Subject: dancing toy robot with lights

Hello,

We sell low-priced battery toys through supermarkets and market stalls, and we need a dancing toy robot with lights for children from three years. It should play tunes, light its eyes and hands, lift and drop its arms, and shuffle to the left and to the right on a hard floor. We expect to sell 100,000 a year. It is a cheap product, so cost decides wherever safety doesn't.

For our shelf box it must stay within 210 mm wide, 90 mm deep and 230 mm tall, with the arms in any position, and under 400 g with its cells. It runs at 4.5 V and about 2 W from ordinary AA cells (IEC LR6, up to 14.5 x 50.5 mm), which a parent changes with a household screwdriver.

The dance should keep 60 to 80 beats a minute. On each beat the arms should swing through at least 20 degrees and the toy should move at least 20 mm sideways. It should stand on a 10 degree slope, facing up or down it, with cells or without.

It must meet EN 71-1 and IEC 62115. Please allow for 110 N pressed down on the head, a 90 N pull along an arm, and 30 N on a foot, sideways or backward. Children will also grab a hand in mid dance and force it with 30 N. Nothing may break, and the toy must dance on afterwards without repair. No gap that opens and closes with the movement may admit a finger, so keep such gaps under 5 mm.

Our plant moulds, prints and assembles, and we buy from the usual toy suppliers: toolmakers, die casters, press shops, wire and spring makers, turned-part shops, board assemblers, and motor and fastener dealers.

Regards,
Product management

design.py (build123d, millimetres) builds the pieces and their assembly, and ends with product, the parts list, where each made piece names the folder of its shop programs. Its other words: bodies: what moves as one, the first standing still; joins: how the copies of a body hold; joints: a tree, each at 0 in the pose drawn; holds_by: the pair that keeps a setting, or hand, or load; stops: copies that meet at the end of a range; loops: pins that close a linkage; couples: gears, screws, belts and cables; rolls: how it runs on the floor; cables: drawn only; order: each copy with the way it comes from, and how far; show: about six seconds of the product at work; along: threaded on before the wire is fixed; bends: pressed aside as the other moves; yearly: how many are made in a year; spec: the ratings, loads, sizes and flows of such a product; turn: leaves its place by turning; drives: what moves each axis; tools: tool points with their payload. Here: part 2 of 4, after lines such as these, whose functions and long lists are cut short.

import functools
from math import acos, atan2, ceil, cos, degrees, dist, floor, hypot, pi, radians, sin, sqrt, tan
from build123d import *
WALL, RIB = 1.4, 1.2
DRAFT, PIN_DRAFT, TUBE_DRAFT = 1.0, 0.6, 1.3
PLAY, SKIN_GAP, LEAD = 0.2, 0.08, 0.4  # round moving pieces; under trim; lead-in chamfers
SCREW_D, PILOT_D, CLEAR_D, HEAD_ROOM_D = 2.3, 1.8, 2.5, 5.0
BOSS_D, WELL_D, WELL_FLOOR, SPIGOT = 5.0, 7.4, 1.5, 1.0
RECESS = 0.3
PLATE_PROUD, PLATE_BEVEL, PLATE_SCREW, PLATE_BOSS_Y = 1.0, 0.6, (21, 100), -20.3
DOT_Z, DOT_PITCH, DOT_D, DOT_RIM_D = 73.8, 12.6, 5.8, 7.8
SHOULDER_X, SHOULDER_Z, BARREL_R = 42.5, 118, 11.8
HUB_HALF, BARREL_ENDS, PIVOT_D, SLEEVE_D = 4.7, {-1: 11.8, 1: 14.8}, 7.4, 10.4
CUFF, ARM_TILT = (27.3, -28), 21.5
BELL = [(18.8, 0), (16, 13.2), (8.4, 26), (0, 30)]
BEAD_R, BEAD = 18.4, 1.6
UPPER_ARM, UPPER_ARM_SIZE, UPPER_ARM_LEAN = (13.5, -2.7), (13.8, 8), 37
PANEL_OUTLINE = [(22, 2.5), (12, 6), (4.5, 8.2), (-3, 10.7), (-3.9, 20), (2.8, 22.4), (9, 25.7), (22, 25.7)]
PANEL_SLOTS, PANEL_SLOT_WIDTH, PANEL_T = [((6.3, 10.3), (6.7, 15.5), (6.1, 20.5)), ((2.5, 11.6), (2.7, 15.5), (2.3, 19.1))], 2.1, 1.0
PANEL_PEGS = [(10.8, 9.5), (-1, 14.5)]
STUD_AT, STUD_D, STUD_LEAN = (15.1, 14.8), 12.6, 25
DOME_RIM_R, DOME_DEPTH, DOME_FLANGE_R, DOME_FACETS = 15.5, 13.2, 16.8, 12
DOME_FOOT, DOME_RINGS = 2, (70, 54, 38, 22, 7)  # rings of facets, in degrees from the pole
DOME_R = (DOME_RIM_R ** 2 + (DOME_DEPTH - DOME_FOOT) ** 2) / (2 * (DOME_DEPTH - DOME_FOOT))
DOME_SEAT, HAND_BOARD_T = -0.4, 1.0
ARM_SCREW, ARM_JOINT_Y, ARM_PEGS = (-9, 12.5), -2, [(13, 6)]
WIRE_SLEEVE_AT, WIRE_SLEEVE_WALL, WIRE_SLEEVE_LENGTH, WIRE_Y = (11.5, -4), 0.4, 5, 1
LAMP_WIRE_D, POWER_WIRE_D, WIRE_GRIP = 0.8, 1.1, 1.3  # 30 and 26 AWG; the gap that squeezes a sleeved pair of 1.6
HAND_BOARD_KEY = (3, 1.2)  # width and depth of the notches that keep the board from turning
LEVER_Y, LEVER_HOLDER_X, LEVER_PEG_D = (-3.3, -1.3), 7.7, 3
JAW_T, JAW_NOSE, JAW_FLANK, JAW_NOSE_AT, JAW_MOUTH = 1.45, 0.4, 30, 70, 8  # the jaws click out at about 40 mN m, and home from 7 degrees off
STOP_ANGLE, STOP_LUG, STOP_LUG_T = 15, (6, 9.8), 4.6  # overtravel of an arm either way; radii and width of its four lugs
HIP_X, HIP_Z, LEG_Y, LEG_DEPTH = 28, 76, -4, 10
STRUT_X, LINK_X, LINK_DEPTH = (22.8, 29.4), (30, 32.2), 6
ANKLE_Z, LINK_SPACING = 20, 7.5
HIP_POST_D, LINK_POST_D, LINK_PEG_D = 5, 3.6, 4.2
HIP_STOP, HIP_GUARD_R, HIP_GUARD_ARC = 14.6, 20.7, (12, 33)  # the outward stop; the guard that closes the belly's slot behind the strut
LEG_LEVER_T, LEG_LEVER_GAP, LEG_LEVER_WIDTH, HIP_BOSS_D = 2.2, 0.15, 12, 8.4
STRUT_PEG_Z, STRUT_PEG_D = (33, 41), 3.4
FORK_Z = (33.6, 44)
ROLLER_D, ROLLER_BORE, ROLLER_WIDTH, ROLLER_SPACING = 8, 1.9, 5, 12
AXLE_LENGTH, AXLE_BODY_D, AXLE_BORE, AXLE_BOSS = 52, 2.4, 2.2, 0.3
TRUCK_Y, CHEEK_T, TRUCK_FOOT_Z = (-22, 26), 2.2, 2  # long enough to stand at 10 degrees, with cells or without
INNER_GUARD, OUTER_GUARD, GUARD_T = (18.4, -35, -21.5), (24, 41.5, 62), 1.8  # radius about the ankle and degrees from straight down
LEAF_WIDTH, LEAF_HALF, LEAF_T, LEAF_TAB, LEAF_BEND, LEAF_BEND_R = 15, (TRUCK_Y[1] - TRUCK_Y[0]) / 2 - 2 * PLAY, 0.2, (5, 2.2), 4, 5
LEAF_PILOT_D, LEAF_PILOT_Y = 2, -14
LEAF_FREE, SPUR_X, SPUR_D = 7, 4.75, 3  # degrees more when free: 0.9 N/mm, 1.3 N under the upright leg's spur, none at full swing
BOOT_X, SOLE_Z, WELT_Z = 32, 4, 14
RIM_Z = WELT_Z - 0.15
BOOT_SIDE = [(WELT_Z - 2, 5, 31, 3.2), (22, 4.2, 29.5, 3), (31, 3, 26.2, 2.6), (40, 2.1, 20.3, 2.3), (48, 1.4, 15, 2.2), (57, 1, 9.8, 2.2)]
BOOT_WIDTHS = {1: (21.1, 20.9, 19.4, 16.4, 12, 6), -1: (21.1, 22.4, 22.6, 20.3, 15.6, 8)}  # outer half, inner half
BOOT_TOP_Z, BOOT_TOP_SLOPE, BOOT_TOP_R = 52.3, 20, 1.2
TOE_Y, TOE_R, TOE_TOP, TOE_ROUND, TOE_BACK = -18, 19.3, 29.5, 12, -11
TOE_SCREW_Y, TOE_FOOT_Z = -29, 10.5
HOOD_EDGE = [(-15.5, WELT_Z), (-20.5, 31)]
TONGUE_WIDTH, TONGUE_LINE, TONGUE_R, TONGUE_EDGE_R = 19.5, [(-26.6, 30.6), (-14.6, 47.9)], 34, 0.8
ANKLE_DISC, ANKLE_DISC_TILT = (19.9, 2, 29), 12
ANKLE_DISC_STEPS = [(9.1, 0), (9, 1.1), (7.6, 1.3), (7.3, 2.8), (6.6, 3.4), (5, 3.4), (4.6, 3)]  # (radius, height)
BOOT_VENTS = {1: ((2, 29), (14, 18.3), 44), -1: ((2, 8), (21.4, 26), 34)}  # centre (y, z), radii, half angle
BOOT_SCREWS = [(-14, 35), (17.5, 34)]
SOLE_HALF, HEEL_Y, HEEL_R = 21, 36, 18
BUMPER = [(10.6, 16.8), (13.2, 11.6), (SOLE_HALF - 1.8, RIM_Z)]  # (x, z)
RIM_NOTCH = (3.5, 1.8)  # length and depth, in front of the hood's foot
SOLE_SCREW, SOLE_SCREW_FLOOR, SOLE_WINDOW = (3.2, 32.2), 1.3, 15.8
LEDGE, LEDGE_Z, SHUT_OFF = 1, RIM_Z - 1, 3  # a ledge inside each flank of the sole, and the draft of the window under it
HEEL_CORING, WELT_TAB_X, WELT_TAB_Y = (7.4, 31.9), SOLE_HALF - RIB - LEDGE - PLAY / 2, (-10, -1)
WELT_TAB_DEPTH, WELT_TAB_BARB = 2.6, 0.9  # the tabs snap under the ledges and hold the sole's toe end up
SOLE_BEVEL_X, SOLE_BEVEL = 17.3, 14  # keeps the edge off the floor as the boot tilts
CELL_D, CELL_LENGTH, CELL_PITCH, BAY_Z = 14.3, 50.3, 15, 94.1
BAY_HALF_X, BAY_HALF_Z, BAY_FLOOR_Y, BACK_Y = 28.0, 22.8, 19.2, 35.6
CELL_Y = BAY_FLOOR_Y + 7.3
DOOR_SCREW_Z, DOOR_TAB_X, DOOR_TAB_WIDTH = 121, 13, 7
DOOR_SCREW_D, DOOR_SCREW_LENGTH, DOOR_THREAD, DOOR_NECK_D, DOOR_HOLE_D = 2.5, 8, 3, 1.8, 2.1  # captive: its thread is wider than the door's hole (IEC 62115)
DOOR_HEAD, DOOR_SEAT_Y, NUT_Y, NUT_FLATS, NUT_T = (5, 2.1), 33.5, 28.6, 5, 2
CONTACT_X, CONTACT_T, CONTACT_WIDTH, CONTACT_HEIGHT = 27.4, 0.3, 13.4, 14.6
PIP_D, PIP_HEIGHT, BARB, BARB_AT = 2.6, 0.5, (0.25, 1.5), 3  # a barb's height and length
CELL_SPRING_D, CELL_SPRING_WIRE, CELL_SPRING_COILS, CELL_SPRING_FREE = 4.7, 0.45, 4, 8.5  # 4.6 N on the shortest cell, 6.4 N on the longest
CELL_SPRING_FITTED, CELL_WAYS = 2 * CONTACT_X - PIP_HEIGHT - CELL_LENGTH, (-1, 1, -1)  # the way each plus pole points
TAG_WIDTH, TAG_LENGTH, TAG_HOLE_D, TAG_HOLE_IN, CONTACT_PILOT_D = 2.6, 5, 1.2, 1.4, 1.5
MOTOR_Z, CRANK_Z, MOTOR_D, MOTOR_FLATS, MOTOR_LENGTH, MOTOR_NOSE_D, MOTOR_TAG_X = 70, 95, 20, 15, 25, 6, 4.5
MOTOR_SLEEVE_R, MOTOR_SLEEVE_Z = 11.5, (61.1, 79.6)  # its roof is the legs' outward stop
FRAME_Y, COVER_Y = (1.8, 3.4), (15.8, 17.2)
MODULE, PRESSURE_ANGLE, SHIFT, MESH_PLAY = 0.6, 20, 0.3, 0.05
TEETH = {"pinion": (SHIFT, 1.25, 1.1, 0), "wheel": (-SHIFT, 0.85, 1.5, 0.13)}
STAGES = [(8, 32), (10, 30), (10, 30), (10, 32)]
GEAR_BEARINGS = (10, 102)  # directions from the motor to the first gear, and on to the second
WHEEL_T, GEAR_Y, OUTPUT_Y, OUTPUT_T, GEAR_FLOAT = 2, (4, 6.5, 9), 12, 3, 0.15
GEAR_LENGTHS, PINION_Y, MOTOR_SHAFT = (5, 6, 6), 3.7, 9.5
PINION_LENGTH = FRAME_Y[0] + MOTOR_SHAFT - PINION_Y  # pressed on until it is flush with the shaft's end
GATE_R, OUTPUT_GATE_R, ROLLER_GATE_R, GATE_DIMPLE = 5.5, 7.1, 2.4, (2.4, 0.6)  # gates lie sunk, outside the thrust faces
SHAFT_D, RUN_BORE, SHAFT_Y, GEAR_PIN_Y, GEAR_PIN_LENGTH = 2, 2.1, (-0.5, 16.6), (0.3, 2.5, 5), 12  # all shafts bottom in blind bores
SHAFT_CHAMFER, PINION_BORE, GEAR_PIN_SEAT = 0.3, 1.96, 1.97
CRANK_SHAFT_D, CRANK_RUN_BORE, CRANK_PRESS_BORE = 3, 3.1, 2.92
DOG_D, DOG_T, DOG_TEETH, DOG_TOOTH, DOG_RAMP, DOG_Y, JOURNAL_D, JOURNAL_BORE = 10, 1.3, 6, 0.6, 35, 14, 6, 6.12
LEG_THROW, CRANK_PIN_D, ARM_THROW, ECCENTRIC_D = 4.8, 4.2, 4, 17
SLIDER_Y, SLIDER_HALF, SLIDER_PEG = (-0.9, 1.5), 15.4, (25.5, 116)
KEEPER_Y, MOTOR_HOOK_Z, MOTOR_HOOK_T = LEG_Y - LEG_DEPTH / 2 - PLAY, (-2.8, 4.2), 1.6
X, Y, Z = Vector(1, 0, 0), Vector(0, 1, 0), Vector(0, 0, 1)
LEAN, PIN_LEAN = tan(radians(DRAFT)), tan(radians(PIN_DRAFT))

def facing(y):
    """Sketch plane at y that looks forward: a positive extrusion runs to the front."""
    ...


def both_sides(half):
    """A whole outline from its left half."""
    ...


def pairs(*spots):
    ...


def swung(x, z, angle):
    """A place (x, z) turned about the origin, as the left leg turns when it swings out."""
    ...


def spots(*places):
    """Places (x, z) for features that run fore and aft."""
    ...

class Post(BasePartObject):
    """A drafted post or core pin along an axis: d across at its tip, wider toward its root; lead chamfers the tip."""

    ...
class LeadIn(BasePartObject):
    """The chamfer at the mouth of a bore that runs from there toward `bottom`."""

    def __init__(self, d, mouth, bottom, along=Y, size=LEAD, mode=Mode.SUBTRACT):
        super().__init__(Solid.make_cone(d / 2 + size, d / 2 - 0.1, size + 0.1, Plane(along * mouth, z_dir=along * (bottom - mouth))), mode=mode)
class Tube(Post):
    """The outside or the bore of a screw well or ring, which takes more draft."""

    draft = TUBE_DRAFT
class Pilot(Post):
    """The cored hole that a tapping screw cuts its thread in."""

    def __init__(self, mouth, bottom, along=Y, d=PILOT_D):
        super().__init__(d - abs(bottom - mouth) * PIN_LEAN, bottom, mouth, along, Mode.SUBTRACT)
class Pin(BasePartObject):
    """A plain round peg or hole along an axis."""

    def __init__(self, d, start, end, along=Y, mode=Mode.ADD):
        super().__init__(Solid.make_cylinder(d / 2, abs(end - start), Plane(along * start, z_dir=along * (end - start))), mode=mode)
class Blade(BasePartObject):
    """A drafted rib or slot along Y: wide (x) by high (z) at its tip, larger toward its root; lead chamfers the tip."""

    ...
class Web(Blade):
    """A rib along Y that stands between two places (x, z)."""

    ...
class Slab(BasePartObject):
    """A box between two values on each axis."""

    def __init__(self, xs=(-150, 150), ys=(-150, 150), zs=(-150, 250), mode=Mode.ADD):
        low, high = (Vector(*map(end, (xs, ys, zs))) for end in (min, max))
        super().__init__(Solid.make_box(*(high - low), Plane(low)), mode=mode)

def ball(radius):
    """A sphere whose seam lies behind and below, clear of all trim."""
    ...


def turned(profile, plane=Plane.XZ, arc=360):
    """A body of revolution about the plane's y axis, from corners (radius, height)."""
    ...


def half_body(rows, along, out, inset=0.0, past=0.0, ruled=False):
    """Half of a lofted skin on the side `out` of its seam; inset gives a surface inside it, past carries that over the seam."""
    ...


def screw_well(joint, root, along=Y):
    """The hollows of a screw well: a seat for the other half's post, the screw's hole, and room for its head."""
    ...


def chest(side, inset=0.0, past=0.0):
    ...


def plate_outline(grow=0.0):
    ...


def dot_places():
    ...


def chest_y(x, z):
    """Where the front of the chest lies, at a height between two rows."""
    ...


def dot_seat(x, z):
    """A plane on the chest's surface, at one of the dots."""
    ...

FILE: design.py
@functools.cache
def make_chest_plate():
    with BuildPart() as plate:
        with BuildSketch(facing(-18)):
            add(plate_outline())
        extrude(amount=20)
        add(chest(-1, -PLATE_PROUD), mode=Mode.INTERSECT)
        chamfer(plate.faces().sort_by(Axis.Y)[0].edges(), PLATE_BEVEL)
        with BuildPart(mode=Mode.SUBTRACT):
            add(chest(-1, RECESS - SKIN_GAP))
            with spots(*pairs(PLATE_SCREW)):  # screwed from inside
                Post(BOSS_D - 0.3, PLATE_BOSS_Y, -35, mode=Mode.SUBTRACT)
        with spots(*pairs(PLATE_SCREW)):
            Post(BOSS_D - 0.3, PLATE_BOSS_Y, -25)
            Pilot(PLATE_BOSS_Y, PLATE_BOSS_Y - 5.4)
    return plate.part


@functools.cache
def make_dot_strip():
    with BuildPart() as strip:
        with BuildSketch(facing(-20)):  # the strip behind the wall
            with Locations((0, DOT_Z)):
                SlotCenterToCenter(3 * DOT_PITCH, DOT_D + 2)
        extrude(amount=15)
        add(chest(-1, WALL + SKIN_GAP, 1.0), mode=Mode.INTERSECT)
        for x, z in dot_places():
            with BuildPart():
                with spots((x, z)):
                    Pin(DOT_D, -22, -35)
                seat = dot_seat(x, z)
                with Locations(seat.offset(1.1 - 9).origin):
                    add(ball(9), mode=Mode.INTERSECT)
        add(chest(-1, WALL + SKIN_GAP + RIB, 1.0), mode=Mode.SUBTRACT)
        for x, z in dot_places():
            with spots((x, z)):
                Pin(DOT_D - 2.4, -22, chest_y(x, z) + 0.9, mode=Mode.SUBTRACT)
    return strip.part


@functools.cache
def make_battery_door():
    inside, low = BACK_Y - WALL, BAY_Z - BAY_HALF_Z + PLAY
    with BuildPart() as door:
        with BuildSketch(facing(inside)):
            with Locations((0, BAY_Z)):
                RectangleRounded(2 * (BAY_HALF_X - PLAY), 2 * (BAY_HALF_Z - PLAY), 0.6)
        extrude(amount=-WALL)
        with BuildSketch(facing(inside - 2)):
            with Locations((0, DOOR_SCREW_Z - 1.7)):
                SlotCenterToCenter(3.4, WELL_D, rotation=90)
        extrude(amount=-WALL - 2, taper=DRAFT)
        for x in (DOOR_TAB_X, -DOOR_TAB_X):
            with BuildSketch(Plane.YZ.offset(x)):
                Polygon((inside, low + 2.5), (inside, low - 0.3), (inside - 0.1, low - 0.4), (inside - 0.1, low - 2), (inside - 1.3, low - 2), (inside - 1.3, low + 2.5), align=None)
            extrude(amount=DOOR_TAB_WIDTH / 2, both=True)
        with spots((0, DOOR_SCREW_Z)):
            Pin(DOOR_HEAD[0] + LEAD, DOOR_SEAT_Y, BACK_Y, mode=Mode.SUBTRACT)
            Pin(DOOR_HOLE_D, inside - 2, BACK_Y, mode=Mode.SUBTRACT)  # the screw cuts its way through once, and then hangs in it by its neck
        with spots((0, DOOR_SCREW_Z - 4.5)):  # hollow for a fingernail
            Blade(3.6, 1.6, DOOR_SEAT_Y, BACK_Y, mode=Mode.SUBTRACT)
    return door.part


def contact_pilot(width):
    return width / 2 - 2.4, -2.2


def tag_hole():
    return (TAG_WIDTH - CONTACT_WIDTH) / 2, TAG_HOLE_IN - CONTACT_HEIGHT - TAG_LENGTH


def contact_pips(cells):
    return [((k - (cells - 1) / 2) * CELL_PITCH, CELL_Y - BAY_FLOOR_Y - CONTACT_HEIGHT) for k in range(cells)]


def contact_barb(width, side):
    """Corners of a barb that bites into the bay's rib."""
    return [(side * width / 2, -BARB_AT), (side * (width / 2 + BARB[0]), -BARB_AT - BARB[0]), (side * width / 2, -BARB_AT - BARB[1])]


def contact(cells):
    """A battery contact, flat on z = 0 with its top edge on y = 0. Each pip meets a plus pole or centres a spring."""
    width = CONTACT_WIDTH + (cells - 1) * CELL_PITCH
    with BuildPart() as plate:
        with BuildSketch():
            Rectangle(width, CONTACT_HEIGHT, align=(Align.CENTER, Align.MAX))
            for side in (1, -1):
                Polygon(*contact_barb(width, side)[::-side], align=None)
            if cells == 1:
                with Locations(((TAG_WIDTH - CONTACT_WIDTH) / 2, -CONTACT_HEIGHT)):
                    Rectangle(TAG_WIDTH, TAG_LENGTH, align=(Align.CENTER, Align.MAX))
                with Locations(tag_hole()):
                    Circle(TAG_HOLE_D / 2, mode=Mode.SUBTRACT)
            with Locations(contact_pilot(width)):
                Circle(CONTACT_PILOT_D / 2, mode=Mode.SUBTRACT)
        extrude(amount=CONTACT_T)
        for level, mode in ((CONTACT_T, Mode.ADD), (0, Mode.SUBTRACT)):
            with Locations(*[(x, y, level) for x, y in contact_pips(cells)]):
                Cone(PIP_D / 2 + PIP_HEIGHT, PIP_D / 2, PIP_HEIGHT, align=(Align.CENTER, Align.CENTER, Align.MIN), mode=mode)
    return plate.part


@functools.cache
def make_cell_spring():
    return coil(CELL_SPRING_D, CELL_SPRING_WIRE, CELL_SPRING_FITTED)


@functools.cache
def make_end_contact():
    return contact(1)


@functools.cache
def make_bridge_contact():
    return contact(2)


# ---------------------------------------------------------------- arms

ARM_OUT, ARM_UP = X.rotate(Axis.Y, -ARM_TILT), Z.rotate(Axis.Y, -ARM_TILT)
CUFF_PLANE = Plane((CUFF[0], 0, CUFF[1]), x_dir=ARM_OUT, z_dir=-Y)


def on_arm(out, up):
    """(x, z) from the shoulder of a place given from the cuff."""
    place = CUFF_PLANE.from_local_coords((out, up))
    return place.X, place.Z


@functools.cache
def bell(inset=0.0, foot=0.0):
    """Front half of the flared forearm."""
    (base, _), waist, bend, (_, top) = BELL
    with BuildPart() as body:
        with BuildSketch(CUFF_PLANE):
            with BuildLine():
                flank = ThreePointArc((base - inset, 0), (waist[0] - inset * 0.94, waist[1] - inset * 0.34), (bend[0] - inset * 0.78, bend[1] - inset * 0.63))
                TangentArc(flank @ 1, (0, top - inset), tangent=flank % 1)
                Polyline((0, top - inset), (0, 0), flank @ 0)
            make_face()
            if foot:
                Polygon((0, 0), (base, 0), (base, foot + 0.2), (0, foot - 1.7), align=None, mode=Mode.SUBTRACT)
        revolve(axis=Axis(CUFF_PLANE.origin, -ARM_UP), revolution_arc=180)
    return body.part


def upper_arm(inset=0.0):
    plane = Plane((UPPER_ARM[0], 0, UPPER_ARM[1]), x_dir=X.rotate(Axis.Y, -UPPER_ARM_LEAN), z_dir=-Y)
    with BuildPart() as body:
        with BuildSketch(plane):
            Ellipse(UPPER_ARM_SIZE[1] - inset, UPPER_ARM_SIZE[0] - inset)
            split(bisect_by=Plane.YZ)
        revolve(axis=Axis(plane.origin, -plane.y_dir), revolution_arc=180)
    return body.part


def panel_slots(width):
    with BuildSketch() as slots:
        for marks in PANEL_SLOTS:
            SlotArc(Edge.make_three_point_arc(*marks), width)
    return slots.sketch


def half_turned(profile, plane):
    """The front half of a body of revolution that lies in the arm's seam."""
    return turned([(-r, h) for r, h in profile], plane, 180)


def stud_plane():
    return Plane(CUFF_PLANE.from_local_coords(STUD_AT), x_dir=-ARM_UP.rotate(Axis.Y, -STUD_LEAN), z_dir=-Y)


@functools.cache
def arm_room():
    """Inside of the front half, with the groove for dome and light board and the opening toward the torso."""
    groove_top = DOME_SEAT + RIB + HAND_BOARD_T + 0.3
    with BuildPart() as room:
        add([bell(WALL, groove_top + 1.6), upper_arm(WALL)])
        Post(2 * (BARREL_R + 0.4 + RIB), 0, -15, mode=Mode.SUBTRACT)
        add(half_turned([(DOME_RIM_R + 0.1, -3), (DOME_RIM_R + 0.1, DOME_SEAT - 0.15), (DOME_FLANGE_R + 0.15, DOME_SEAT), (DOME_FLANGE_R + 0.15, groove_top - 0.06),
                         (DOME_RIM_R - 0.3, groove_top + 0.14), (DOME_RIM_R - 0.3, groove_top + 2.2)], CUFF_PLANE))
        Pin(2 * (BARREL_R - WALL), 0, LEVER_Y[0])
        with spots((11.5, -3)):  # way for the wires
            Blade(9, 6.5, LEVER_Y[0], 0, rotation=(0, 15, 0))
        with spots((-9.5, -1)):  # way for the lever
            Blade(9, 15.4, LEVER_Y[0], 0, rotation=(0, -6, 0))
    return room.part


@functools.cache
def arm_shell():
    """Front half of the left arm, without its fastenings."""
    with BuildPart() as shell:
        add([bell(), upper_arm()])
        with BuildSketch(CUFF_PLANE):  # bead round the cuff
            with BuildLine():
                ThreePointArc((BEAD_R, 0.3 - BEAD), (BEAD_R + BEAD, 0.3), (BEAD_R, 0.3 + BEAD))
                Polyline((BEAD_R, 0.3 + BEAD), (0, 0.3 + BEAD), (0, -BEAD - 0.3), (BEAD_R, 0.3 - BEAD))
            make_face()
        revolve(axis=Axis(CUFF_PLANE.origin, -ARM_UP), revolution_arc=180)
        with BuildPart():  # ribs that stand in the panel's slots
            with BuildSketch(CUFF_PLANE.offset(5)):
                add(panel_slots(PANEL_SLOT_WIDTH - PLAY))
            extrude(amount=20)
            add(bell(-PANEL_T), mode=Mode.INTERSECT)
        add(half_turned([(STUD_D / 2, -2), (STUD_D / 2, 1.3), (STUD_D / 2 - 0.7, 2), (2, 2.3)], stud_plane()))
        with BuildPart(mode=Mode.SUBTRACT):  # slot across the stud
            with BuildSketch(Plane(stud_plane().origin, x_dir=-Y, z_dir=stud_plane().x_dir * -1)):
                Polygon((-1, 1.9), (STUD_D / 2 + 1, 1.3), (STUD_D / 2 + 1, 3), (-1, 3), align=None)
            extrude(amount=0.6, both=True)
        Post(2 * BARREL_R + 0.8, 0, -15, mode=Mode.SUBTRACT)
        Post(2 * BARREL_R - 0.1, -HUB_HALF, 0)
        with BuildPart():  # web from the hub to the upper arm
            add(upper_arm(0.3))
            Post(2 * BARREL_R + 2, -HUB_HALF, 0, mode=Mode.INTERSECT)
        add(arm_room(), mode=Mode.SUBTRACT)
        Pin(SLEEVE_D, 0, -HUB_HALF)
        Pin(PIVOT_D + 0.4, 0, -HUB_HALF, mode=Mode.SUBTRACT)
        LeadIn(PIVOT_D + 0.4, -HUB_HALF, 0)
        with BuildSketch(facing(LEVER_Y[0])):  # windows for the torso's stop lugs
            Circle(BARREL_R - WALL)
            Circle(STOP_LUG[0] - 0.4, mode=Mode.SUBTRACT)
            with Locations((0, -STOP_LUG_T / 2 / sin(radians(STOP_ANGLE)))):
                Polygon((0, 0), *pairs((20 * tan(radians(STOP_ANGLE)), 20)), align=None, mode=Mode.INTERSECT)
            split(bisect_by=Plane.XZ, keep=Keep.BOTTOM)
            mirror(about=Plane.XZ)
        extrude(amount=HUB_HALF, mode=Mode.SUBTRACT)
        with BuildSketch(CUFF_PLANE.offset(DOME_FLANGE_R - HAND_BOARD_KEY[1] + PLAY)):  # key for the hand board
            with Locations((0, DOME_SEAT + RIB + 0.1)):
                Rectangle(HAND_BOARD_KEY[0] - PLAY, HAND_BOARD_T + 0.6, align=(Align.CENTER, Align.MIN))
        extrude(amount=HAND_BOARD_KEY[1] + PLAY)
    return shell.part


@functools.cache
def make_left_arm_front():
    with BuildPart() as arm:
        add(arm_shell())
        with BuildPart():
            with spots(on_arm(*ARM_SCREW)):
                Post(BOSS_D, ARM_JOINT_Y + SPIGOT, -20)
            with spots(*[on_arm(*peg) for peg in ARM_PEGS]):
                Post(4.2, 0, -20)
            add(bell(WALL / 2), mode=Mode.INTERSECT)
        with spots(WIRE_SLEEVE_AT):
            Tube(2.6, WIRE_Y - WIRE_GRIP / 2, LEVER_Y[0] - 0.5)
        with BuildSketch(facing(0)):  # grooves for the lever's jaws
            add(jaw_noses(0.02), rotation=lever_reach()[1])
        extrude(amount=-LEVER_Y[0], mode=Mode.SUBTRACT)
        with spots(on_arm(*ARM_SCREW)):
            Pilot(ARM_JOINT_Y + SPIGOT, -11)
        with spots(*[on_arm(*peg) for peg in ARM_PEGS]):
            Post(2.1, -9, 0, mode=Mode.SUBTRACT)
        with spots(*[on_arm(*peg) for peg in PANEL_PEGS]):
            Pin(1.9, -9.5, -20, mode=Mode.SUBTRACT)
    return arm.part


@functools.cache
def make_left_arm_rear():
    with BuildPart() as arm:
        add(arm_shell())
        with BuildPart():
            with spots(on_arm(*ARM_SCREW)):
                Tube(WELL_D, -ARM_JOINT_Y, -20)
            with spots(*[on_arm(*peg) for peg in ARM_PEGS]):
                Post(3.2, 0, -20)
            add(bell(WALL / 2), mode=Mode.INTERSECT)
        mirror(about=Plane.XZ, mode=Mode.REPLACE)
        with spots(on_arm(*ARM_SCREW)):
            Tube(WELL_D, ARM_JOINT_Y, 1)
            add(screw_well(ARM_JOINT_Y, 22), mode=Mode.SUBTRACT)
        with spots(*[on_arm(*peg) for peg in ARM_PEGS]):
            Pin(2, 0, -2.5)
        with spots(WIRE_SLEEVE_AT):
            Tube(2.6, WIRE_Y + WIRE_GRIP / 2, 0.5 - LEVER_Y[0])
        with spots((-LEVER_HOLDER_X, 0)):  # keeps the lever in its plane
            Post(4.2, LEVER_Y[1] + PLAY, HUB_HALF - 0.5)
            Post(1.8, 2.5, LEVER_Y[1], mode=Mode.SUBTRACT)
        with spots(*[on_arm(*peg) for peg in PANEL_PEGS]):
            Pin(1.9, 9.5, 20, mode=Mode.SUBTRACT)
    return arm.part


def mirrored(piece, about=Plane.YZ):
    with BuildPart() as other:
        add(piece)
        mirror(about=about, mode=Mode.REPLACE)
    return other.part


@functools.cache
def make_right_arm_front():
    return mirrored(make_left_arm_front())


@functools.cache
def make_right_arm_rear():
    return mirrored(make_left_arm_rear())


def stud_notch():
    return half_turned([(STUD_D / 2 + 0.15, -3), (STUD_D / 2 + 0.15, 3)], stud_plane())


@functools.cache
def make_arm_panel():
    """On the front of the left arm and, turned round, on the back of the right."""
    with BuildPart() as panel:
        with BuildSketch(CUFF_PLANE) as outline:
            Polygon(*PANEL_OUTLINE[::-1], align=None)
            fillet(outline.vertices().sort_by(Axis.X)[:2], 0.8)
            add(panel_slots(PANEL_SLOT_WIDTH), mode=Mode.SUBTRACT)
        extrude(amount=25)
        add(bell(-SKIN_GAP - PANEL_T), mode=Mode.INTERSECT)
        with BuildPart(mode=Mode.SUBTRACT):
            add(bell(-SKIN_GAP))
            with BuildPart(mode=Mode.SUBTRACT):  # pegs
                with spots(*[on_arm(*peg) for peg in PANEL_PEGS]):
                    Pin(1.8, 0, -25)
                add(bell(WALL + 0.3), mode=Mode.SUBTRACT)
        add(stud_notch(), mode=Mode.SUBTRACT)
        Slab(ys=(-SKIN_GAP, 1), mode=Mode.SUBTRACT)
    return panel.part


@functools.cache
def make_arm_panel_mirrored():
    return mirrored(make_arm_panel())


def dome_room():
    """The faceted inside of the dome, which breaks each lamp into spots."""
    centre, inner = DOME_R - DOME_DEPTH, DOME_R - 1.1
    with BuildPart() as room:
        for angle in DOME_RINGS:
            with BuildSketch(Plane.XY.offset(centre - inner * cos(radians(angle)))):
                RegularPolygon(inner * sin(radians(angle)), DOME_FACETS)
        loft(ruled=True)
        extrude(room.faces().sort_by(Axis.Z)[-1], amount=4, taper=-DRAFT)
    return room.part


@functools.cache
def make_dome():
    with BuildPart() as dome:
        with BuildSketch(Plane.XZ):
            with BuildLine():
                RadiusArc((0, -DOME_DEPTH), (DOME_RIM_R, -DOME_FOOT), -DOME_R)
                Polyline((DOME_RIM_R, -DOME_FOOT), (DOME_RIM_R, DOME_SEAT), (DOME_FLANGE_R, DOME_SEAT), (DOME_FLANGE_R, DOME_SEAT + RIB), (0, DOME_SEAT + RIB), (0, -DOME_DEPTH))
            make_face()
        revolve(axis=Axis.Z)
        add(dome_room(), mode=Mode.SUBTRACT)
    return dome.part


@functools.cache
def make_hand_board():
    with BuildPart() as board:
        with BuildSketch():
            Circle(DOME_FLANGE_R)
            with Locations(*pairs((DOME_FLANGE_R, 0))):
                RectangleRounded(2 * HAND_BOARD_KEY[1], HAND_BOARD_KEY[0], 0.5, mode=Mode.SUBTRACT)
        extrude(amount=HAND_BOARD_T)
    return board.part


def lever_reach():
    """Length and droop of an arm lever, from the shoulder to the slider's peg."""
    run, drop = SHOULDER_X - SLIDER_PEG[0], SHOULDER_Z - SLIDER_PEG[1]
    return hypot(run, drop), degrees(atan2(drop, run))


def jaw_noses(grow=0.0):
    """The two blunt noses that reach into the hub's sleeve; they lie across it, so that neither jaw wraps itself tight."""
    tip, long = SLEEVE_D / 2 - JAW_NOSE - grow, JAW_NOSE + 0.4
    wide = long / tan(radians(JAW_FLANK))
    with BuildSketch() as noses:
        with PolarLocations(tip, 2, -JAW_NOSE_AT, 2 * JAW_NOSE_AT, endpoint=True):
            Polygon((0, 0), (long, -wide), (long, wide), align=None)
    return noses.sketch


@functools.cache
def make_arm_lever():
    """Its springy jaws drive the arm. If a hand forces the arm they let go, and the next swing against the stop lugs clicks them home."""
    length = lever_reach()[0]
    with BuildPart() as lever:
        with BuildSketch():
            Circle(SLEEVE_D / 2 + 0.03 + JAW_T)
            Rectangle(length, 4.6, align=(Align.MAX, Align.CENTER))
            with Locations((-length - 0.3, 0)):
                SlotCenterToCenter(1.6, LEVER_PEG_D + 3)
                SlotCenterToCenter(1.6, LEVER_PEG_D + PLAY, mode=Mode.SUBTRACT)
            Circle(SLEEVE_D / 2 + 0.03, mode=Mode.SUBTRACT)
            Rectangle(SLEEVE_D, JAW_MOUTH, align=(Align.MIN, Align.CENTER), mode=Mode.SUBTRACT)
            add(jaw_noses())
        extrude(amount=(LEVER_Y[1] - LEVER_Y[0]) / 2, both=True)
    return lever.part


# ---------------------------------------------------------------- legs and boots

LEG_LENGTH = HIP_Z - ANKLE_Z
TRUCK_X, TRUCK_MIDDLE = HIP_X + LINK_SPACING / 2, sum(TRUCK_Y) / 2
ROLLER_Y = TRUCK_Y[1] - TRUCK_MIDDLE - AXLE_BOSS - PLAY  # of its outer face, from the truck's middle
LEAF_SLOPE = tan(radians(LEAF_BEND / 2))
LEAF_CREST = ROLLER_D + (ROLLER_Y - 0.3) * LEAF_SLOPE  # of its underside
SPUR = (SPUR_X, LEAF_CREST - (TRUCK_MIDDLE - LEG_Y - LEG_DEPTH / 2) * LEAF_SLOPE + LEAF_T + SPUR_D / 2 - HIP_Z)


@functools.cache
def make_strut():
    """Left leg, from its hip, with the slotted lever that rides on the crank pin; turned round it is the right leg."""
    front, rear = LEG_LEVER_GAP - LEG_DEPTH / 2, LEG_LEVER_GAP + LEG_DEPTH / 2
    inner, outer = (x - HIP_X for x in STRUT_X)
    middle, reach = (inner + outer) / 2, hypot(HIP_X, CRANK_Z - HIP_Z)
    with BuildPart() as strut:
        with BuildSketch(facing(0)):  # lever
            roof = MOTOR_SLEEVE_Z[1] - HIP_Z  # its heel lands flat on the motor's sleeve, and takes a pull on the boot off the crank pin
            heel = [swung(x - HIP_X, z, -HIP_STOP) for x, z in ((-5, roof + 7), (-1.5, roof), (7, roof))]
            Polygon((0, 0), *heel, (inner + 0.5, -13), align=None)
            with Locations(Rotation(0, 0, 180 - degrees(atan2(CRANK_Z + LEG_THROW - HIP_Z, HIP_X)))):
                with Locations(((reach + LEG_THROW + LEG_LEVER_WIDTH / 2) / 2, 0)):
                    SlotCenterToCenter(reach + LEG_THROW - LEG_LEVER_WIDTH / 2, LEG_LEVER_WIDTH)
                with Locations((reach, 0)):
                    SlotCenterToCenter(2 * LEG_THROW + 0.4, CRANK_PIN_D + PLAY, mode=Mode.SUBTRACT)
        extrude(amount=LEG_LEVER_T)
        for face in (front, rear):
            with BuildSketch(facing(0)):  # guard
                Circle(HIP_GUARD_R)
                Circle(HIP_GUARD_R - WALL, mode=Mode.SUBTRACT)
                Polygon((0, 0), *(swung(0, -2 * HIP_GUARD_R, -angle) for angle in HIP_GUARD_ARC[::-1]), align=None, mode=Mode.INTERSECT)
            extrude(amount=-face, taper=PIN_DRAFT)
            Web((0, -LEG_LENGTH), SPUR, face, 0, SPUR_D - 0.2)  # spur that presses the brake leaf
            with spots(SPUR):
                Post(SPUR_D, face, 0)
            with spots((middle, -LEG_LENGTH / 2)):
                Blade(outer - inner - 0.1, LEG_LENGTH, face, 0)
            Post(HIP_BOSS_D, face, 0)
            with spots((0, -LEG_LENGTH)):
                Post(BOSS_D + 2.6, face, 0)
        for face in (front, rear):
            way = face / abs(face)
            with BuildSketch(facing(face)):  # pockets; the upper one is narrower, for a foot pulled backward, and ends in a slant
                half = (outer - inner) / 2 - RIB
                Polygon((middle - 1.5, -6), (middle - 1.5, -21.5), (middle + 1.5, -24), (middle + 1.5, -6), align=None)
                with Locations((middle, -40.3)):
                    Rectangle(2 * half, 21.6)
            extrude(amount=way * (abs(face) - 0.8), taper=DRAFT, mode=Mode.SUBTRACT)
            with spots((0, 0), (0, -LEG_LENGTH)):
                Post(HIP_POST_D + 0.35, 0, face, mode=Mode.SUBTRACT)
                LeadIn(HIP_POST_D + 0.45, face, 0, size=0.3)
        with spots((middle - 0.4, -26)):
            Pin(1.8, front, rear, mode=Mode.SUBTRACT)
        with Locations(*[(0, LEG_LEVER_GAP, z - HIP_Z) for z in STRUT_PEG_Z]):  # pegs that carry the boot
            Pin(STRUT_PEG_D, inner + 0.5, inner - 4, X)
    return strut.part


@functools.cache
def make_leg_link():
    """Runs beside the strut and keeps the truck level; from its upper pivot."""
    shank = sum(LINK_X) / 2 - HIP_X - LINK_SPACING
    half = (LINK_X[1] - LINK_X[0]) / 2
    line = [(0, -2), (shank, -12), (shank, 12 - LEG_LENGTH), (0, 2 - LEG_LENGTH)]
    with BuildPart() as link:
        with BuildSketch(facing(0)):
            Polygon(*[(x - half, z) for x, z in line], *[(x + half, z) for x, z in line[::-1]], align=None)
        extrude(amount=LINK_DEPTH / 2, both=True)
        eyes = [(z, d, face) for z, d in ((0, LINK_POST_D), (-LEG_LENGTH, LINK_PEG_D)) for face in (LEG_DEPTH / 2, -LEG_DEPTH / 2)]
        for z, d, face in eyes:
            with spots((0, z)):
                Post(d + 2.2, face, 0)
        ends = link.edges().group_by(Axis.Y)
        chamfer(ends[0] + ends[-1], 0.4)
        for z, d, face in eyes:
            with spots((0, z)):
                Post(d + 0.3, 0, face, mode=Mode.SUBTRACT)
    return link.part


def about_ankle(radius, angle):
    """(x, z) in the left truck of a place round the ankle."""
    x, z = swung(0, -radius, angle)
    return x - LINK_SPACING / 2, z + ANKLE_Z


def truck_guards():
    """Two arcs about the ankle, which the edges of the sole's window sweep past, and a keel: no gap round the rollers opens to 5 mm. The gap between the sole's outer edge and the floor still does."""
    beside = (ROLLER_SPACING + ROLLER_D) / 2 + 0.5
    arc = lambda radius, start, end: [about_ankle(radius, angle) for angle in (start, (start + end) / 2, end)]
    inner, outer, back = arc(*INNER_GUARD), arc(*OUTER_GUARD), arc(OUTER_GUARD[0] - GUARD_T, *OUTER_GUARD[1:])
    with BuildSketch() as guards:
        with BuildLine():
            ThreePointArc(*inner)
            Polyline(inner[2], (inner[2][0], inner[0][1] + 1.3), (inner[0][0] + 1.2, inner[0][1] + 1.3), inner[0])
        make_face()
        with BuildLine():
            ThreePointArc(*outer)
            Line(outer[2], back[2])
            ThreePointArc(*back)
            Polyline(back[0], (beside, back[0][1] - 0.5), (beside, outer[0][1]), outer[0])
        make_face()
        with Locations((0, TRUCK_FOOT_Z)):
            Rectangle(ROLLER_SPACING - ROLLER_D - 1, 2.4, align=(Align.CENTER, Align.MIN))
    return guards.sketch

def truck_cheek(way, web_tip, flanks):
    """A cheek (way: -1 front, 1 rear) with the axles' bearings, the brake leaf's slot and a web under each ankle post; flanks: its corners, from the inner side round to the outer."""
    y, outside, shoulder = TRUCK_Y[way > 0], TRUCK_Y[way > 0] + way * CHEEK_T, LINK_SPACING / 2 + WELL_D / 2 + 0.6
    with BuildPart() as cheek:
        with BuildSketch(facing(y)) as outline:
            Polygon((-shoulder, ANKLE_Z + 4.4), *flanks, (shoulder, ANKLE_Z + 4.4), align=None)
            fillet(outline.vertices().group_by(Axis.Y)[-1], 3.4)
            with Locations((0, ROLLER_D + LEAF_T / 2)):
                Rectangle(LEAF_TAB[0] + 2 * PLAY, 1.6, mode=Mode.SUBTRACT)
        extrude(amount=-way * CHEEK_T)
        with spots(*pairs((ROLLER_SPACING / 2, (ROLLER_D + SHAFT_D - AXLE_BORE) / 2))):
            Pin(AXLE_BORE + 1.5, y, y - way * AXLE_BOSS)
            Pin(AXLE_BORE, y - way * AXLE_BOSS, outside, mode=Mode.SUBTRACT)
            LeadIn(AXLE_BORE, y - way * AXLE_BOSS, outside, size=0.3)
        with spots(*pairs((LINK_SPACING / 2, ANKLE_Z - 5))):
            Blade(RIB, 6.4, web_tip, y)
    return cheek.part


@functools.cache
def make_truck_rear():
    """Cheek of the left roller truck with the ankle pegs; the strut's peg takes the screw."""
    shoulder, outside = LEG_Y + LEG_DEPTH / 2 + PLAY, TRUCK_Y[1] + CHEEK_T
    inner, outer = about_ankle(INNER_GUARD[0], INNER_GUARD[2] - 1), about_ankle(*OUTER_GUARD[:2])
    flanks = [(inner[0], ROLLER_D), inner, (inner[0] + 1.2, TRUCK_FOOT_Z), (outer[0], TRUCK_FOOT_Z), about_ankle(OUTER_GUARD[0], OUTER_GUARD[1] + 11)]
    with BuildPart() as truck:
        add(truck_cheek(1, shoulder + 2, flanks))
        with spots((0, ANKLE_Z)):
            Blade(LINK_SPACING, 2.4, shoulder + PLAY, TRUCK_Y[1])
        with spots((-LINK_SPACING / 2, ANKLE_Z)):
            Post(BOSS_D + 1.4, shoulder, TRUCK_Y[1])
            Post(BOSS_D, KEEPER_Y - SPIGOT, shoulder, lead=0.3)
            Pilot(KEEPER_Y - SPIGOT, shoulder)
            Post(3.6, shoulder + 2.5, outside, mode=Mode.SUBTRACT)
        with spots((LINK_SPACING / 2, ANKLE_Z)):
            Post(LINK_PEG_D + 1.3, shoulder, TRUCK_Y[1])
            Post(LINK_PEG_D - 0.1, KEEPER_Y - 4, shoulder, lead=LEAD)
            Post(2.9, shoulder + 2.5, outside, mode=Mode.SUBTRACT)
    return truck.part


@functools.cache
def make_truck_front():
    """The other cheek, with the guards, which reach across to the rear one."""
    outside = TRUCK_Y[0] - CHEEK_T
    inner = [about_ankle(INNER_GUARD[0] + 0.15, angle) for angle in (INNER_GUARD[1] - 0.6, sum(INNER_GUARD[1:]) / 2, INNER_GUARD[2])]
    outer = [about_ankle(OUTER_GUARD[0] + 0.25, angle) for angle in (OUTER_GUARD[1], sum(OUTER_GUARD[1:]) / 2, OUTER_GUARD[2] + 0.4)]
    foot = TRUCK_FOOT_Z - 0.15
    flanks = [(inner[2][0], ROLLER_D + 1), (inner[0][0] + 1.1, inner[0][1] + 1.6), *inner, (inner[2][0] + 1, foot), (outer[0][0], foot), *outer[1:], (outer[2][0] - 3, outer[2][1] + 1.7)]
    with BuildPart() as truck:
        add(truck_cheek(-1, KEEPER_Y - 2, flanks))
        with BuildSketch(facing(TRUCK_Y[0])):
            add(truck_guards())
        extrude(amount=TRUCK_Y[0] - TRUCK_Y[1] + 0.05, taper=0.5)
        with spots((0, ANKLE_Z)):
            Blade(LINK_SPACING, 4.6, KEEPER_Y - PLAY, TRUCK_Y[0])
        with spots((LINK_SPACING / 2, ANKLE_Z)):
            Post(LINK_PEG_D + 2.5, KEEPER_Y, TRUCK_Y[0])
            Post(LINK_PEG_D + 0.1, KEEPER_Y, outside, mode=Mode.SUBTRACT)
        with spots((-LINK_SPACING / 2, ANKLE_Z)):
            Tube(WELL_D, KEEPER_Y, TRUCK_Y[0])
            add(screw_well(KEEPER_Y, outside), mode=Mode.SUBTRACT)
    return truck.part


@functools.cache
def make_truck_rear_mirrored():
    return mirrored(make_truck_rear())


@functools.cache
def make_truck_front_mirrored():
    return mirrored(make_truck_front())


@functools.cache
def make_roller():
    """Rubbery, so that it grips both the floor and the brake leaf."""
    with BuildPart() as roller:
        Pin(ROLLER_D, 0, ROLLER_WIDTH, Z)
        chamfer(roller.edges().filter_by(GeomType.CIRCLE), 0.3)
        Pin(ROLLER_BORE, 0, ROLLER_WIDTH, Z, mode=Mode.SUBTRACT)
        with Locations((ROLLER_GATE_R, 0, 0)):
            Pin(1.6, 0, GATE_DIMPLE[1], Z, mode=Mode.SUBTRACT)
    return roller.part


@functools.cache
def make_brake_leaf():
    """An arched strip that lies on all four rollers of a foot, its tabs loose in the truck's cheeks; from its crest."""
    reach = LEAF_HALF + LEAF_TAB[1]
    with BuildPart() as leaf:
        with BuildSketch(Plane.YZ):
            with BuildLine():
                FilletPolyline((-reach, LEAF_T / 2 - reach * LEAF_SLOPE), (0, LEAF_T / 2), (reach, LEAF_T / 2 - reach * LEAF_SLOPE), radius=LEAF_BEND_R + LEAF_T / 2)
            trace(line_width=LEAF_T)
        extrude(amount=LEAF_WIDTH / 2, both=True)
        with BuildSketch():
            Rectangle(LEAF_WIDTH, 2 * LEAF_HALF)
            Rectangle(LEAF_TAB[0], 2 * reach + 1)
            with Locations((0, LEAF_PILOT_Y)):
                Circle(LEAF_PILOT_D / 2, mode=Mode.SUBTRACT)
        extrude(amount=2, both=True, mode=Mode.INTERSECT)
    return leaf.part


@functools.cache
def boot_body(side, inset=0.0):
    """Outer (1) or inner (-1) half of the left boot's shaft."""
    rows = [(z, middle, half, wide, full) for (z, middle, half, full), wide in zip(BOOT_SIDE, BOOT_WIDTHS[side])]
    return half_body(rows, Y, X * side, inset, 1.0 if inset else 0.0)


def over_boot(drop=0.0, slope=BOOT_TOP_SLOPE):
    """All that lies above the boot's slanted top."""
    return Solid.make_box(100, 100, 30, Plane((-50, -50, 0))).moved(Location((0, 0, BOOT_TOP_Z - drop), (0, -slope, 0)))


def toe_section(grow=0.0, foot=TOE_FOOT_Z):
    """Half of the toe cap's arch, as (radius, z)."""
    with BuildSketch() as section:
        Polygon((0, foot), (TOE_R + grow, foot), (TOE_R + grow - (TOE_TOP - foot) * PIN_LEAN, TOE_TOP + grow), (0, TOE_TOP + grow + 0.2), align=None)
        fillet(section.vertices().group_by(Axis.X)[-2], TOE_ROUND + grow)
    return section.sketch


def toe_tunnel(grow, back):
    with BuildPart() as tunnel:
        with BuildSketch(facing(back)):
            add(toe_section(grow, SOLE_Z))
            mirror(about=Plane.YZ)
        extrude(amount=35)
    return tunnel.part


def strut_slot():
    with BuildPart() as slot:
        for side, end in ((-1, STRUT_X[0] - 0.15), (1, LINK_X[1] + 0.5)):
            with BuildSketch(Plane.YZ):
                with Locations((LEG_Y, BOOT_TOP_Z)):
                    Rectangle(LEG_DEPTH + 0.5, 15)
            extrude(amount=end - BOOT_X, taper=PIN_DRAFT)
    return slot.part


def tongue_plane():
    low, high = (Vector(0, y, z) for y, z in TONGUE_LINE)
    return Plane(low, x_dir=X, z_dir=X.cross(high - low))


def tongue_skin(inset=0.0):
    face = tongue_plane()
    return Solid.make_cylinder(TONGUE_R - inset, 40, Plane(face.from_local_coords((0, -5, -TONGUE_R)), x_dir=-face.z_dir, z_dir=face.y_dir))


def boot_room(side, inset=WALL):
    flank = side * (TONGUE_WIDTH / 2 - inset)
    with BuildPart() as room:
        add(boot_body(side, inset))
        Slab((flank, side * 30), (-50, HOOD_EDGE[1][0] + inset), (TOE_TOP - 4, BOOT_TOP_Z), mode=Mode.SUBTRACT)
        with BuildPart():  # hollow behind the tongue
            add(tongue_skin(inset + 0.3))
            Slab((-side, flank), (-50, -12), (TOE_TOP - 1, TONGUE_LINE[1][1] - 7.5), mode=Mode.INTERSECT)
        add(over_boot(inset * 1.05, BOOT_TOP_SLOPE if side < 0 else -DRAFT), mode=Mode.SUBTRACT)
    return room.part


def ankle_disc_plane():
    return Plane(ANKLE_DISC, x_dir=Y, z_dir=X.rotate(Axis.Y, -ANKLE_DISC_TILT))


@functools.cache
def tongue():
    """The shield on the instep, across both halves; its foot overhangs the toe cap."""
    face, length, half = tongue_plane(), dist(*TONGUE_LINE), TONGUE_WIDTH / 2
    with BuildPart() as shield:
        with BuildSketch(face.offset(1)) as outline:
            with BuildLine():
                Polyline((half, 0.4), (half, length), (-half, length), (-half, 0.4))
                ThreePointArc((-half, 0.4), (0, 0), (half, 0.4))
            make_face()
            fillet(outline.vertices().group_by(Axis.Y)[-1], half - 0.4)
            fillet(outline.vertices().group_by(Axis.Y)[0], 2.5)
        extrude(amount=-6.5)
        add(tongue_skin(), mode=Mode.INTERSECT)
        fillet(shield.faces().sort_by(Axis(face.origin, face.z_dir))[-1].edges(), TONGUE_EDGE_R)
    return shield.part


def boot_half(side):
    strut_face, (foot, brow) = STRUT_X[side > 0] - BOOT_X, HOOD_EDGE
    with BuildPart() as boot:
        add(boot_body(side))
        add(over_boot(), mode=Mode.SUBTRACT)
        fillet(boot.faces().sort_by(Axis.Z)[-1].edges().sort_by(SortBy.LENGTH)[-1], BOOT_TOP_R)
        with BuildPart():  # hood over the toe cap
            add(toe_tunnel(WALL + 0.05, 0))
            Slab(xs=(0, side * 30), mode=Mode.INTERSECT)
        with BuildSketch(Plane.YZ):
            Polygon((foot[0] + 3, SOLE_Z - 0.2), brow, (brow[0], 40), (-50, 40), (-50, SOLE_Z - 0.2), align=None)
        extrude(amount=side * 30, dir=X, mode=Mode.SUBTRACT)
        with BuildPart():
            add(tongue())
            Slab(xs=(0, side * 30), mode=Mode.INTERSECT)
        if side > 0:  # seat of the ankle disc
            seat = ankle_disc_plane()
            add(Solid.make_cone(ANKLE_DISC_STEPS[0][0] + 0.4, ANKLE_DISC_STEPS[0][0] - 0.5, 3.2, seat.offset(-3.2)))
        with BuildPart(mode=Mode.SUBTRACT):  # the room inside, less what stands in it
            add(boot_room(side))
            with Locations(*[(0, y, z) for y, z in BOOT_SCREWS]):
                Tube(BOSS_D if side > 0 else WELL_D, -SPIGOT if side > 0 else 0, side * 25, X, mode=Mode.SUBTRACT)
            with BuildSketch(Plane.YZ.offset(side * 16)):  # pad in the heel for the sole's screw
                with Locations((SOLE_SCREW[1] + 1.5, WELT_Z + 2.4)):
                    Rectangle(BOSS_D + 2.4, 8)
            extrude(amount=-side * 15.2, taper=PIN_DRAFT, mode=Mode.SUBTRACT)
            if side < 0:
                with Locations(*[(0, LEG_Y, z) for z in STRUT_PEG_Z]):
                    Tube(STRUT_PEG_D + 2.2, strut_face - 0.05, -25, X, mode=Mode.SUBTRACT)
            else:
                with BuildSketch(Plane.YZ.offset(25)):
                    with Locations(*[(LEG_Y, z) for z in FORK_Z]):
                        Rectangle(LEG_DEPTH + 1, RIB + 0.5)
                extrude(amount=-25, taper=PIN_DRAFT, mode=Mode.SUBTRACT)
        add([toe_tunnel(0.15, TOE_BACK + 0.5), strut_slot()], mode=Mode.SUBTRACT)
        with Locations((0, 0, WELT_Z)):
            Box(80, 100, 20, rotation=(0, -side * DRAFT * 0.7, 0), align=(Align.CENTER, Align.CENTER, Align.MAX), mode=Mode.SUBTRACT)
        centre, radii, spread = BOOT_VENTS[side]
        with BuildPart(mode=Mode.SUBTRACT):  # arcs sunk in the flank
            with BuildSketch(Plane.YZ.offset(side * 8)):
                for radius in radii:
                    SlotArc(Edge.make_circle(radius, Plane((*centre, 0)), 90 - spread, 90 + spread), 1.8)
            extrude(amount=side * 20)
            add(boot_body(side, 0.55), mode=Mode.SUBTRACT)
        with Locations((side * SOLE_SCREW[0], SOLE_SCREW[1], 0)):
            Pin(3.6, WELT_Z, WELT_Z + 1, Z)
            Pilot(WELT_Z, WELT_Z + 5.4, Z)
        with Locations((side * HEEL_CORING[0], HEEL_CORING[1], 0)):  # cores the pad
            Pilot(WELT_Z - 1, WELT_Z + 4, Z)
        with BuildSketch(facing(WELT_TAB_Y[1])):  # tab that backs the sole's flank and hooks under its ledge
            face, foot, barb, wall = WELT_TAB_X, WELT_Z - WELT_TAB_DEPTH, WELT_TAB_X + WELT_TAB_BARB, SOLE_HALF - RIB / 2
            corners = [(face - RIB, foot), (face, foot), (barb, foot + WELT_TAB_BARB), (barb, LEDGE_Z), (face, LEDGE_Z),
                       (face, WELT_Z + PLAY), (wall, WELT_Z + PLAY), (wall, WELT_Z + 2), (face - RIB, WELT_Z + 2)]
            Polygon(*[(side * x, z) for x, z in corners][::side], align=None)
        extrude(amount=WELT_TAB_Y[1] - WELT_TAB_Y[0])
    return boot.part


@functools.cache
def make_left_boot_outer():
    with BuildPart() as boot:
        add(boot_half(1))
        with Locations(*[(0, y, z) for y, z in BOOT_SCREWS]):
            Tube(BOSS_D, -SPIGOT, 0.5, X)
            Pilot(-SPIGOT, 9, X)
        for z in FORK_Z:  # forks that hold the strut on its pegs and clear the link
            for side in (1, -1):
                Slab((STRUT_X[1] + 0.05 - BOOT_X, 0), (LEG_Y + side * (LINK_DEPTH / 2 + 0.4), LEG_Y + side * (LEG_DEPTH / 2 + 0.2)), (z - 0.75, z + 0.75))
            Slab((-1, LINK_X[1] + 0.8 - BOOT_X), (LEG_Y - LINK_DEPTH / 2 - 0.4, LEG_Y + LINK_DEPTH / 2 + 0.4), (z - 2, z + 2), mode=Mode.SUBTRACT)
        with Locations(ankle_disc_plane().offset(-1).origin):  # takes the ankle disc's spigot
            Pin(6.4, -3.5, 3, X, mode=Mode.SUBTRACT)
    return boot.part


@functools.cache
def make_left_boot_inner():
    with BuildPart() as boot:
        add(boot_half(-1))
        with Locations(*[(0, y, z) for y, z in BOOT_SCREWS]):
            add(screw_well(0, -26, X), mode=Mode.SUBTRACT)
        with Locations(*[(0, LEG_Y, z) for z in STRUT_PEG_Z]):
            Post(STRUT_PEG_D + 0.05, STRUT_X[0] - BOOT_X - 7.5, STRUT_X[0] - BOOT_X, X, mode=Mode.SUBTRACT)
    return boot.part


@functools.cache
def make_right_boot_outer():
    return mirrored(make_left_boot_outer())


@functools.cache
def make_right_boot_inner():
    return mirrored(make_left_boot_inner())


def ankle_disc_room():
    return turned([(ANKLE_DISC_STEPS[2][0] - 1.4, 0), (ANKLE_DISC_STEPS[2][0] - 1.6, 1.9)])


@functools.cache
def make_ankle_disc():
    with BuildPart() as disc:
        add(turned(ANKLE_DISC_STEPS))
        add(ankle_disc_room(), mode=Mode.SUBTRACT)
        Post(5.9, -2, 2.1, Z)  # spigot
        Post(3.8, 1.9, -2, Z, mode=Mode.SUBTRACT)
    return disc.part


def toe_body(inset=0.0, back=TOE_BACK):
    with BuildPart() as body:
        with BuildSketch(facing(TOE_Y)):
            add(toe_section(-inset))
        revolve(axis=Axis((0, TOE_Y, 0), -Z), revolution_arc=180)
        with BuildSketch(facing(TOE_Y)):
            add(toe_section(-inset))
            mirror(about=Plane.YZ)
        extrude(amount=TOE_Y - back)
    return body.part


@functools.cache
def make_toe_cap():
    seat = WELT_Z - 2
    with BuildPart() as cap:
        add(toe_body())
        with BuildPart(mode=Mode.SUBTRACT):
            add(toe_body(RIB, TOE_BACK + 1))
            with Locations((0, TOE_SCREW_Y, 0)):
                Post(BOSS_D, seat - SPIGOT, TOE_TOP + 1, Z, mode=Mode.SUBTRACT)
        with Locations((0, TOE_BACK, TOE_FOOT_Z)):
            Box(60, 10, 60, rotation=(DRAFT, 0, 0), align=(Align.CENTER, Align.MIN, Align.CENTER), mode=Mode.SUBTRACT)
        with Locations((0, TOE_SCREW_Y, 0)):
            Pilot(seat - SPIGOT, TOE_TOP - 3.5, Z)
    return cap.part


def sole_body(inset=0.0):
    top = BUMPER[0][1] + 1
    with BuildPart() as body:
        with BuildSketch(Plane.XY.offset(top)) as outline:
            with BuildLine():
                Polyline((SOLE_HALF, TOE_Y), (SOLE_HALF, HEEL_Y), (-SOLE_HALF, HEEL_Y), (-SOLE_HALF, TOE_Y))
                ThreePointArc((-SOLE_HALF, TOE_Y), (0, TOE_Y - SOLE_HALF), (SOLE_HALF, TOE_Y))
            make_face()
            fillet(outline.vertices().group_by(Axis.Y)[-1], HEEL_R)
            if inset:
                offset(amount=-inset)
        extrude(amount=SOLE_Z + inset - top, taper=PIN_DRAFT)
        if not inset:
            chamfer(body.faces().sort_by(Axis.Z)[0].edges(), 0.6)
        with BuildSketch(facing(0)):
            for side in (1, -1):
                with Locations(Location((side * SOLE_BEVEL_X, SOLE_Z + inset), side * SOLE_BEVEL)):
                    Rectangle(20, 5, align=(Align.CENTER, Align.MAX))
        extrude(amount=50, both=True, mode=Mode.SUBTRACT)
    return body.part


def over_welt():
    """All that lies above the sole's rim, which rises to a bumper at the toe."""
    with BuildPart() as above:
        with BuildSketch(facing(TOE_Y)) as outline:
            Polygon(*both_sides([*BUMPER, (40, RIM_Z), (40, 60)]), align=None)
            corners = outline.vertices().sort_by(lambda corner: abs(corner.X))
            fillet(corners[:2], 3)
            fillet(corners[2:4], 0.8)
        extrude(amount=40)
        Slab((-40, 40), (TOE_Y, 60), (RIM_Z, 60))
        Slab((-40, 40), (HOOD_EDGE[0][0] - RIM_NOTCH[0], HOOD_EDGE[0][0]), (RIM_Z - RIM_NOTCH[1], 60))
    return above.part


def ledge_windows():
    """The room under the sole's two ledges, which opens through its floor."""
    with BuildPart() as windows:
        for drop in (0, LEDGE_Z - SOLE_Z + 1):
            flare, lean = drop * tan(radians(SHUT_OFF)), drop * PIN_LEAN
            with BuildSketch(Plane.XY.offset(LEDGE_Z - drop)):
                with Locations((SOLE_HALF - RIB + lean, sum(WELT_TAB_Y) / 2)):
                    Rectangle(LEDGE + flare + lean, WELT_TAB_Y[1] - WELT_TAB_Y[0] + 2 * flare, align=(Align.MAX, Align.CENTER))
        loft(ruled=True)
        mirror(about=Plane.YZ)
    return windows.part


@functools.cache
def make_sole():
    wells = [(side * SOLE_SCREW[0], SOLE_SCREW[1], 0) for side in (1, -1)]
    with BuildPart() as sole:
        add(sole_body())
        with BuildPart(mode=Mode.SUBTRACT):  # hollow, with a window for the rollers
            add(sole_body(RIB))
            with BuildSketch(Plane.XY.offset(SOLE_Z)):
                with Locations((0, TRUCK_MIDDLE)):
                    RectangleRounded(2 * SOLE_WINDOW, TRUCK_Y[1] - TRUCK_Y[0] + 2 * CHEEK_T + 1.2, 1.2)
            extrude(amount=2)
            with Locations(*wells):
                Post(WELL_D - 0.5, WELT_Z, SOLE_Z, Z, mode=Mode.SUBTRACT)
            with Locations((0, TOE_SCREW_Y, 0)):
                Tube(WELL_D, WELT_Z - 2, SOLE_Z, Z, mode=Mode.SUBTRACT)
        add(over_welt(), mode=Mode.SUBTRACT)
        with BuildSketch(facing(WELT_TAB_Y[1])):  # ledges for the boot's tabs
            flank, edge = SOLE_HALF - RIB, SOLE_HALF - RIB - LEDGE
            Polygon((edge, LEDGE_Z), (flank, LEDGE_Z), (flank, RIM_Z), (edge + LEAD, RIM_Z), (edge, RIM_Z - LEAD), align=None)
            mirror(about=Plane.YZ)
        extrude(amount=WELT_TAB_Y[1] - WELT_TAB_Y[0])
        add(ledge_windows(), mode=Mode.SUBTRACT)
        with Locations(*wells):
            Pin(BOSS_D, RIM_Z, WELT_Z, Z)
            Post(HEAD_ROOM_D - 0.3, WELT_Z - SOLE_SCREW_FLOOR, SOLE_Z, Z, mode=Mode.SUBTRACT)
            Pin(CLEAR_D, SOLE_Z, WELT_Z, Z, mode=Mode.SUBTRACT)
        with Locations((0, TOE_SCREW_Y, 0)):
            add(screw_well(WELT_Z - 2, SOLE_Z, Z), mode=Mode.SUBTRACT)
    return sole.part


# ---------------------------------------------------------------- drive

def mesh_distance(stage):
    return MODULE * sum(STAGES[stage]) / 2 + MESH_PLAY


def shaft_places():
    """(x, z) of the motor, the three gear pins and the crank."""
    places, crank = [(0, MOTOR_Z)], (0, CRANK_Z)
    step = lambda start, stage, angle: (start[0] + mesh_distance(stage) * cos(angle), start[1] + mesh_distance(stage) * sin(angle))
    for stage, bearing in enumerate(GEAR_BEARINGS):
        places.append(step(places[-1], stage, radians(bearing)))
    span = dist(places[2], crank)
    swing = acos((span ** 2 + mesh_distance(2) ** 2 - mesh_distance(3) ** 2) / (2 * span * mesh_distance(2)))
    return [*places, step(places[2], 2, atan2(crank[1] - places[2][1], crank[0] - places[2][0]) - swing), crank]


SHAFTS = shaft_places()


def tooth_phases():
    """The angle at which each shaft's first tooth stands when all are in mesh."""
    phases = [0.0]
    for stage in (3, 2, 1, 0):
        (small, large), (x0, z0), (x1, z1) = STAGES[stage], SHAFTS[stage], SHAFTS[stage + 1]
        line = degrees(atan2(z0 - z1, x0 - x1))
        phases.insert(0, line + 180 - (phases[0] - line) * large / small + 180 / small)
    return phases


def involute_teeth(teeth, form):
    pitch, angle, (shift, addendum, dedendum, thinning) = MODULE * teeth / 2, radians(PRESSURE_ANGLE), TEETH[form]
    base, root, tip = pitch * cos(angle), pitch - MODULE * dedendum, pitch + MODULE * addendum
    involute = lambda a: tan(a) - a
    half = lambda r: (pi / 2 + 2 * shift * tan(angle) - thinning) / teeth + involute(angle) - involute(acos(min(base / r, 1)))
    at = lambda r, turn: (r * cos(turn), r * sin(turn))
    start = max(base, root)
    radii = [start + (tip - start) * part for part in (0, 0.15, 0.4, 0.7, 1)]
    edges = []
    for k in range(teeth):
        middle, following = 2 * pi * k / teeth, 2 * pi * (k + 1) / teeth
        up, down = ([at(r, middle + side * half(r)) for r in radii] for side in (-1, 1))
        gap = [down[0], *([at(root, middle + half(start)), at(root, following - half(start))] if root < start else []), at(start, following - half(start))]
        edges += [Edge.make_spline([Vector(p) for p in up]), Edge.make_line(up[-1], down[-1]), Edge.make_spline([Vector(p) for p in down[::-1]])]
        edges += [Edge.make_line(a, b) for a, b in zip(gap, gap[1:])]
    return Face(Wire(edges))


@functools.cache
def make_motor_pinion():
    with BuildPart() as pinion:
        with BuildSketch():
            add(involute_teeth(STAGES[0][0], "pinion"))
            Circle(PINION_BORE / 2, mode=Mode.SUBTRACT)
        extrude(amount=PINION_LENGTH)
        LeadIn(PINION_BORE, 0, PINION_LENGTH, Z, 0.3)
    return pinion.part


def compound_gear(stage):
    """The wheel of one stage with the pinion of the next."""
    with BuildPart() as gear:
        with BuildSketch():
            add(involute_teeth(STAGES[stage][1], "wheel"))
        extrude(amount=WHEEL_T)
        with BuildSketch(Plane.XY.offset(WHEEL_T)):
            add(involute_teeth(STAGES[stage + 1][0], "pinion"))
        extrude(amount=GEAR_LENGTHS[stage] - WHEEL_T)
        Pin(RUN_BORE, 0, GEAR_LENGTHS[stage], Z, mode=Mode.SUBTRACT)
        LeadIn(RUN_BORE, 0, WHEEL_T, Z, 0.3)
        with Locations((GATE_R, 0, 0)):
            Pin(GATE_DIMPLE[0], 0, GATE_DIMPLE[1], Z, mode=Mode.SUBTRACT)
    return gear.part


@functools.cache
def make_first_gear():
    return compound_gear(0)


@functools.cache
def make_middle_gear():
    return compound_gear(1)


def dog_tooth(grow=0.0):
    """A radial ramp that rides out of its notch when a limb is held: at about 0.09 N m dry, and 0.075 if grease reaches it."""
    with BuildPart() as tooth:
        with BuildSketch(Plane.YZ.offset(2.4 - grow)):
            Trapezoid(2.1 + 2 * grow, DOG_TOOTH + grow / 2, DOG_RAMP, rotation=180, align=(Align.CENTER, Align.MIN))
        extrude(amount=DOG_D / 2 - 2.6 + 2 * grow)
    return tooth.part


@functools.cache
def make_output_wheel():
    """Free on the crank shaft; its spring holds it against the clutch dog."""
    with BuildPart() as wheel:
        with BuildSketch():
            add(involute_teeth(STAGES[3][1], "wheel"))
        extrude(amount=OUTPUT_T)
        Pin(DOG_D + 0.6, DOG_Y - OUTPUT_Y, OUTPUT_T, Z, mode=Mode.SUBTRACT)
        with Locations((0, 0, DOG_Y - OUTPUT_Y)), PolarLocations(0, DOG_TEETH):
            add(dog_tooth(0.03), mode=Mode.SUBTRACT)
        Pin(CRANK_RUN_BORE, 0, OUTPUT_T, Z, mode=Mode.SUBTRACT)
        with Locations((OUTPUT_GATE_R, 0, OUTPUT_T)):
            Pin(GATE_DIMPLE[0], 0, -GATE_DIMPLE[1], Z, mode=Mode.SUBTRACT)
    return wheel.part


@functools.cache
def make_clutch_dog():
    """Pressed on until the shaft bottoms in it, which sets the spring."""
    with BuildPart() as dog:
        Pin(JOURNAL_D, 0, COVER_Y[1] + PLAY - DOG_Y, Z)
        chamfer(dog.edges().group_by(Axis.Z)[-1], 0.3)
        Pin(DOG_D, 0, DOG_T, Z)
        with PolarLocations(0, DOG_TEETH):
            add(dog_tooth())
        Pin(CRANK_PRESS_BORE, -1, SHAFT_Y[1] - DOG_Y, Z, mode=Mode.SUBTRACT)
    return dog.part


def coil(outer, wire, fitted):
    with BuildPart() as spring:
        with BuildSketch():
            Circle(outer / 2)
            Circle(outer / 2 - wire, mode=Mode.SUBTRACT)
        extrude(amount=fitted)
    return spring.part
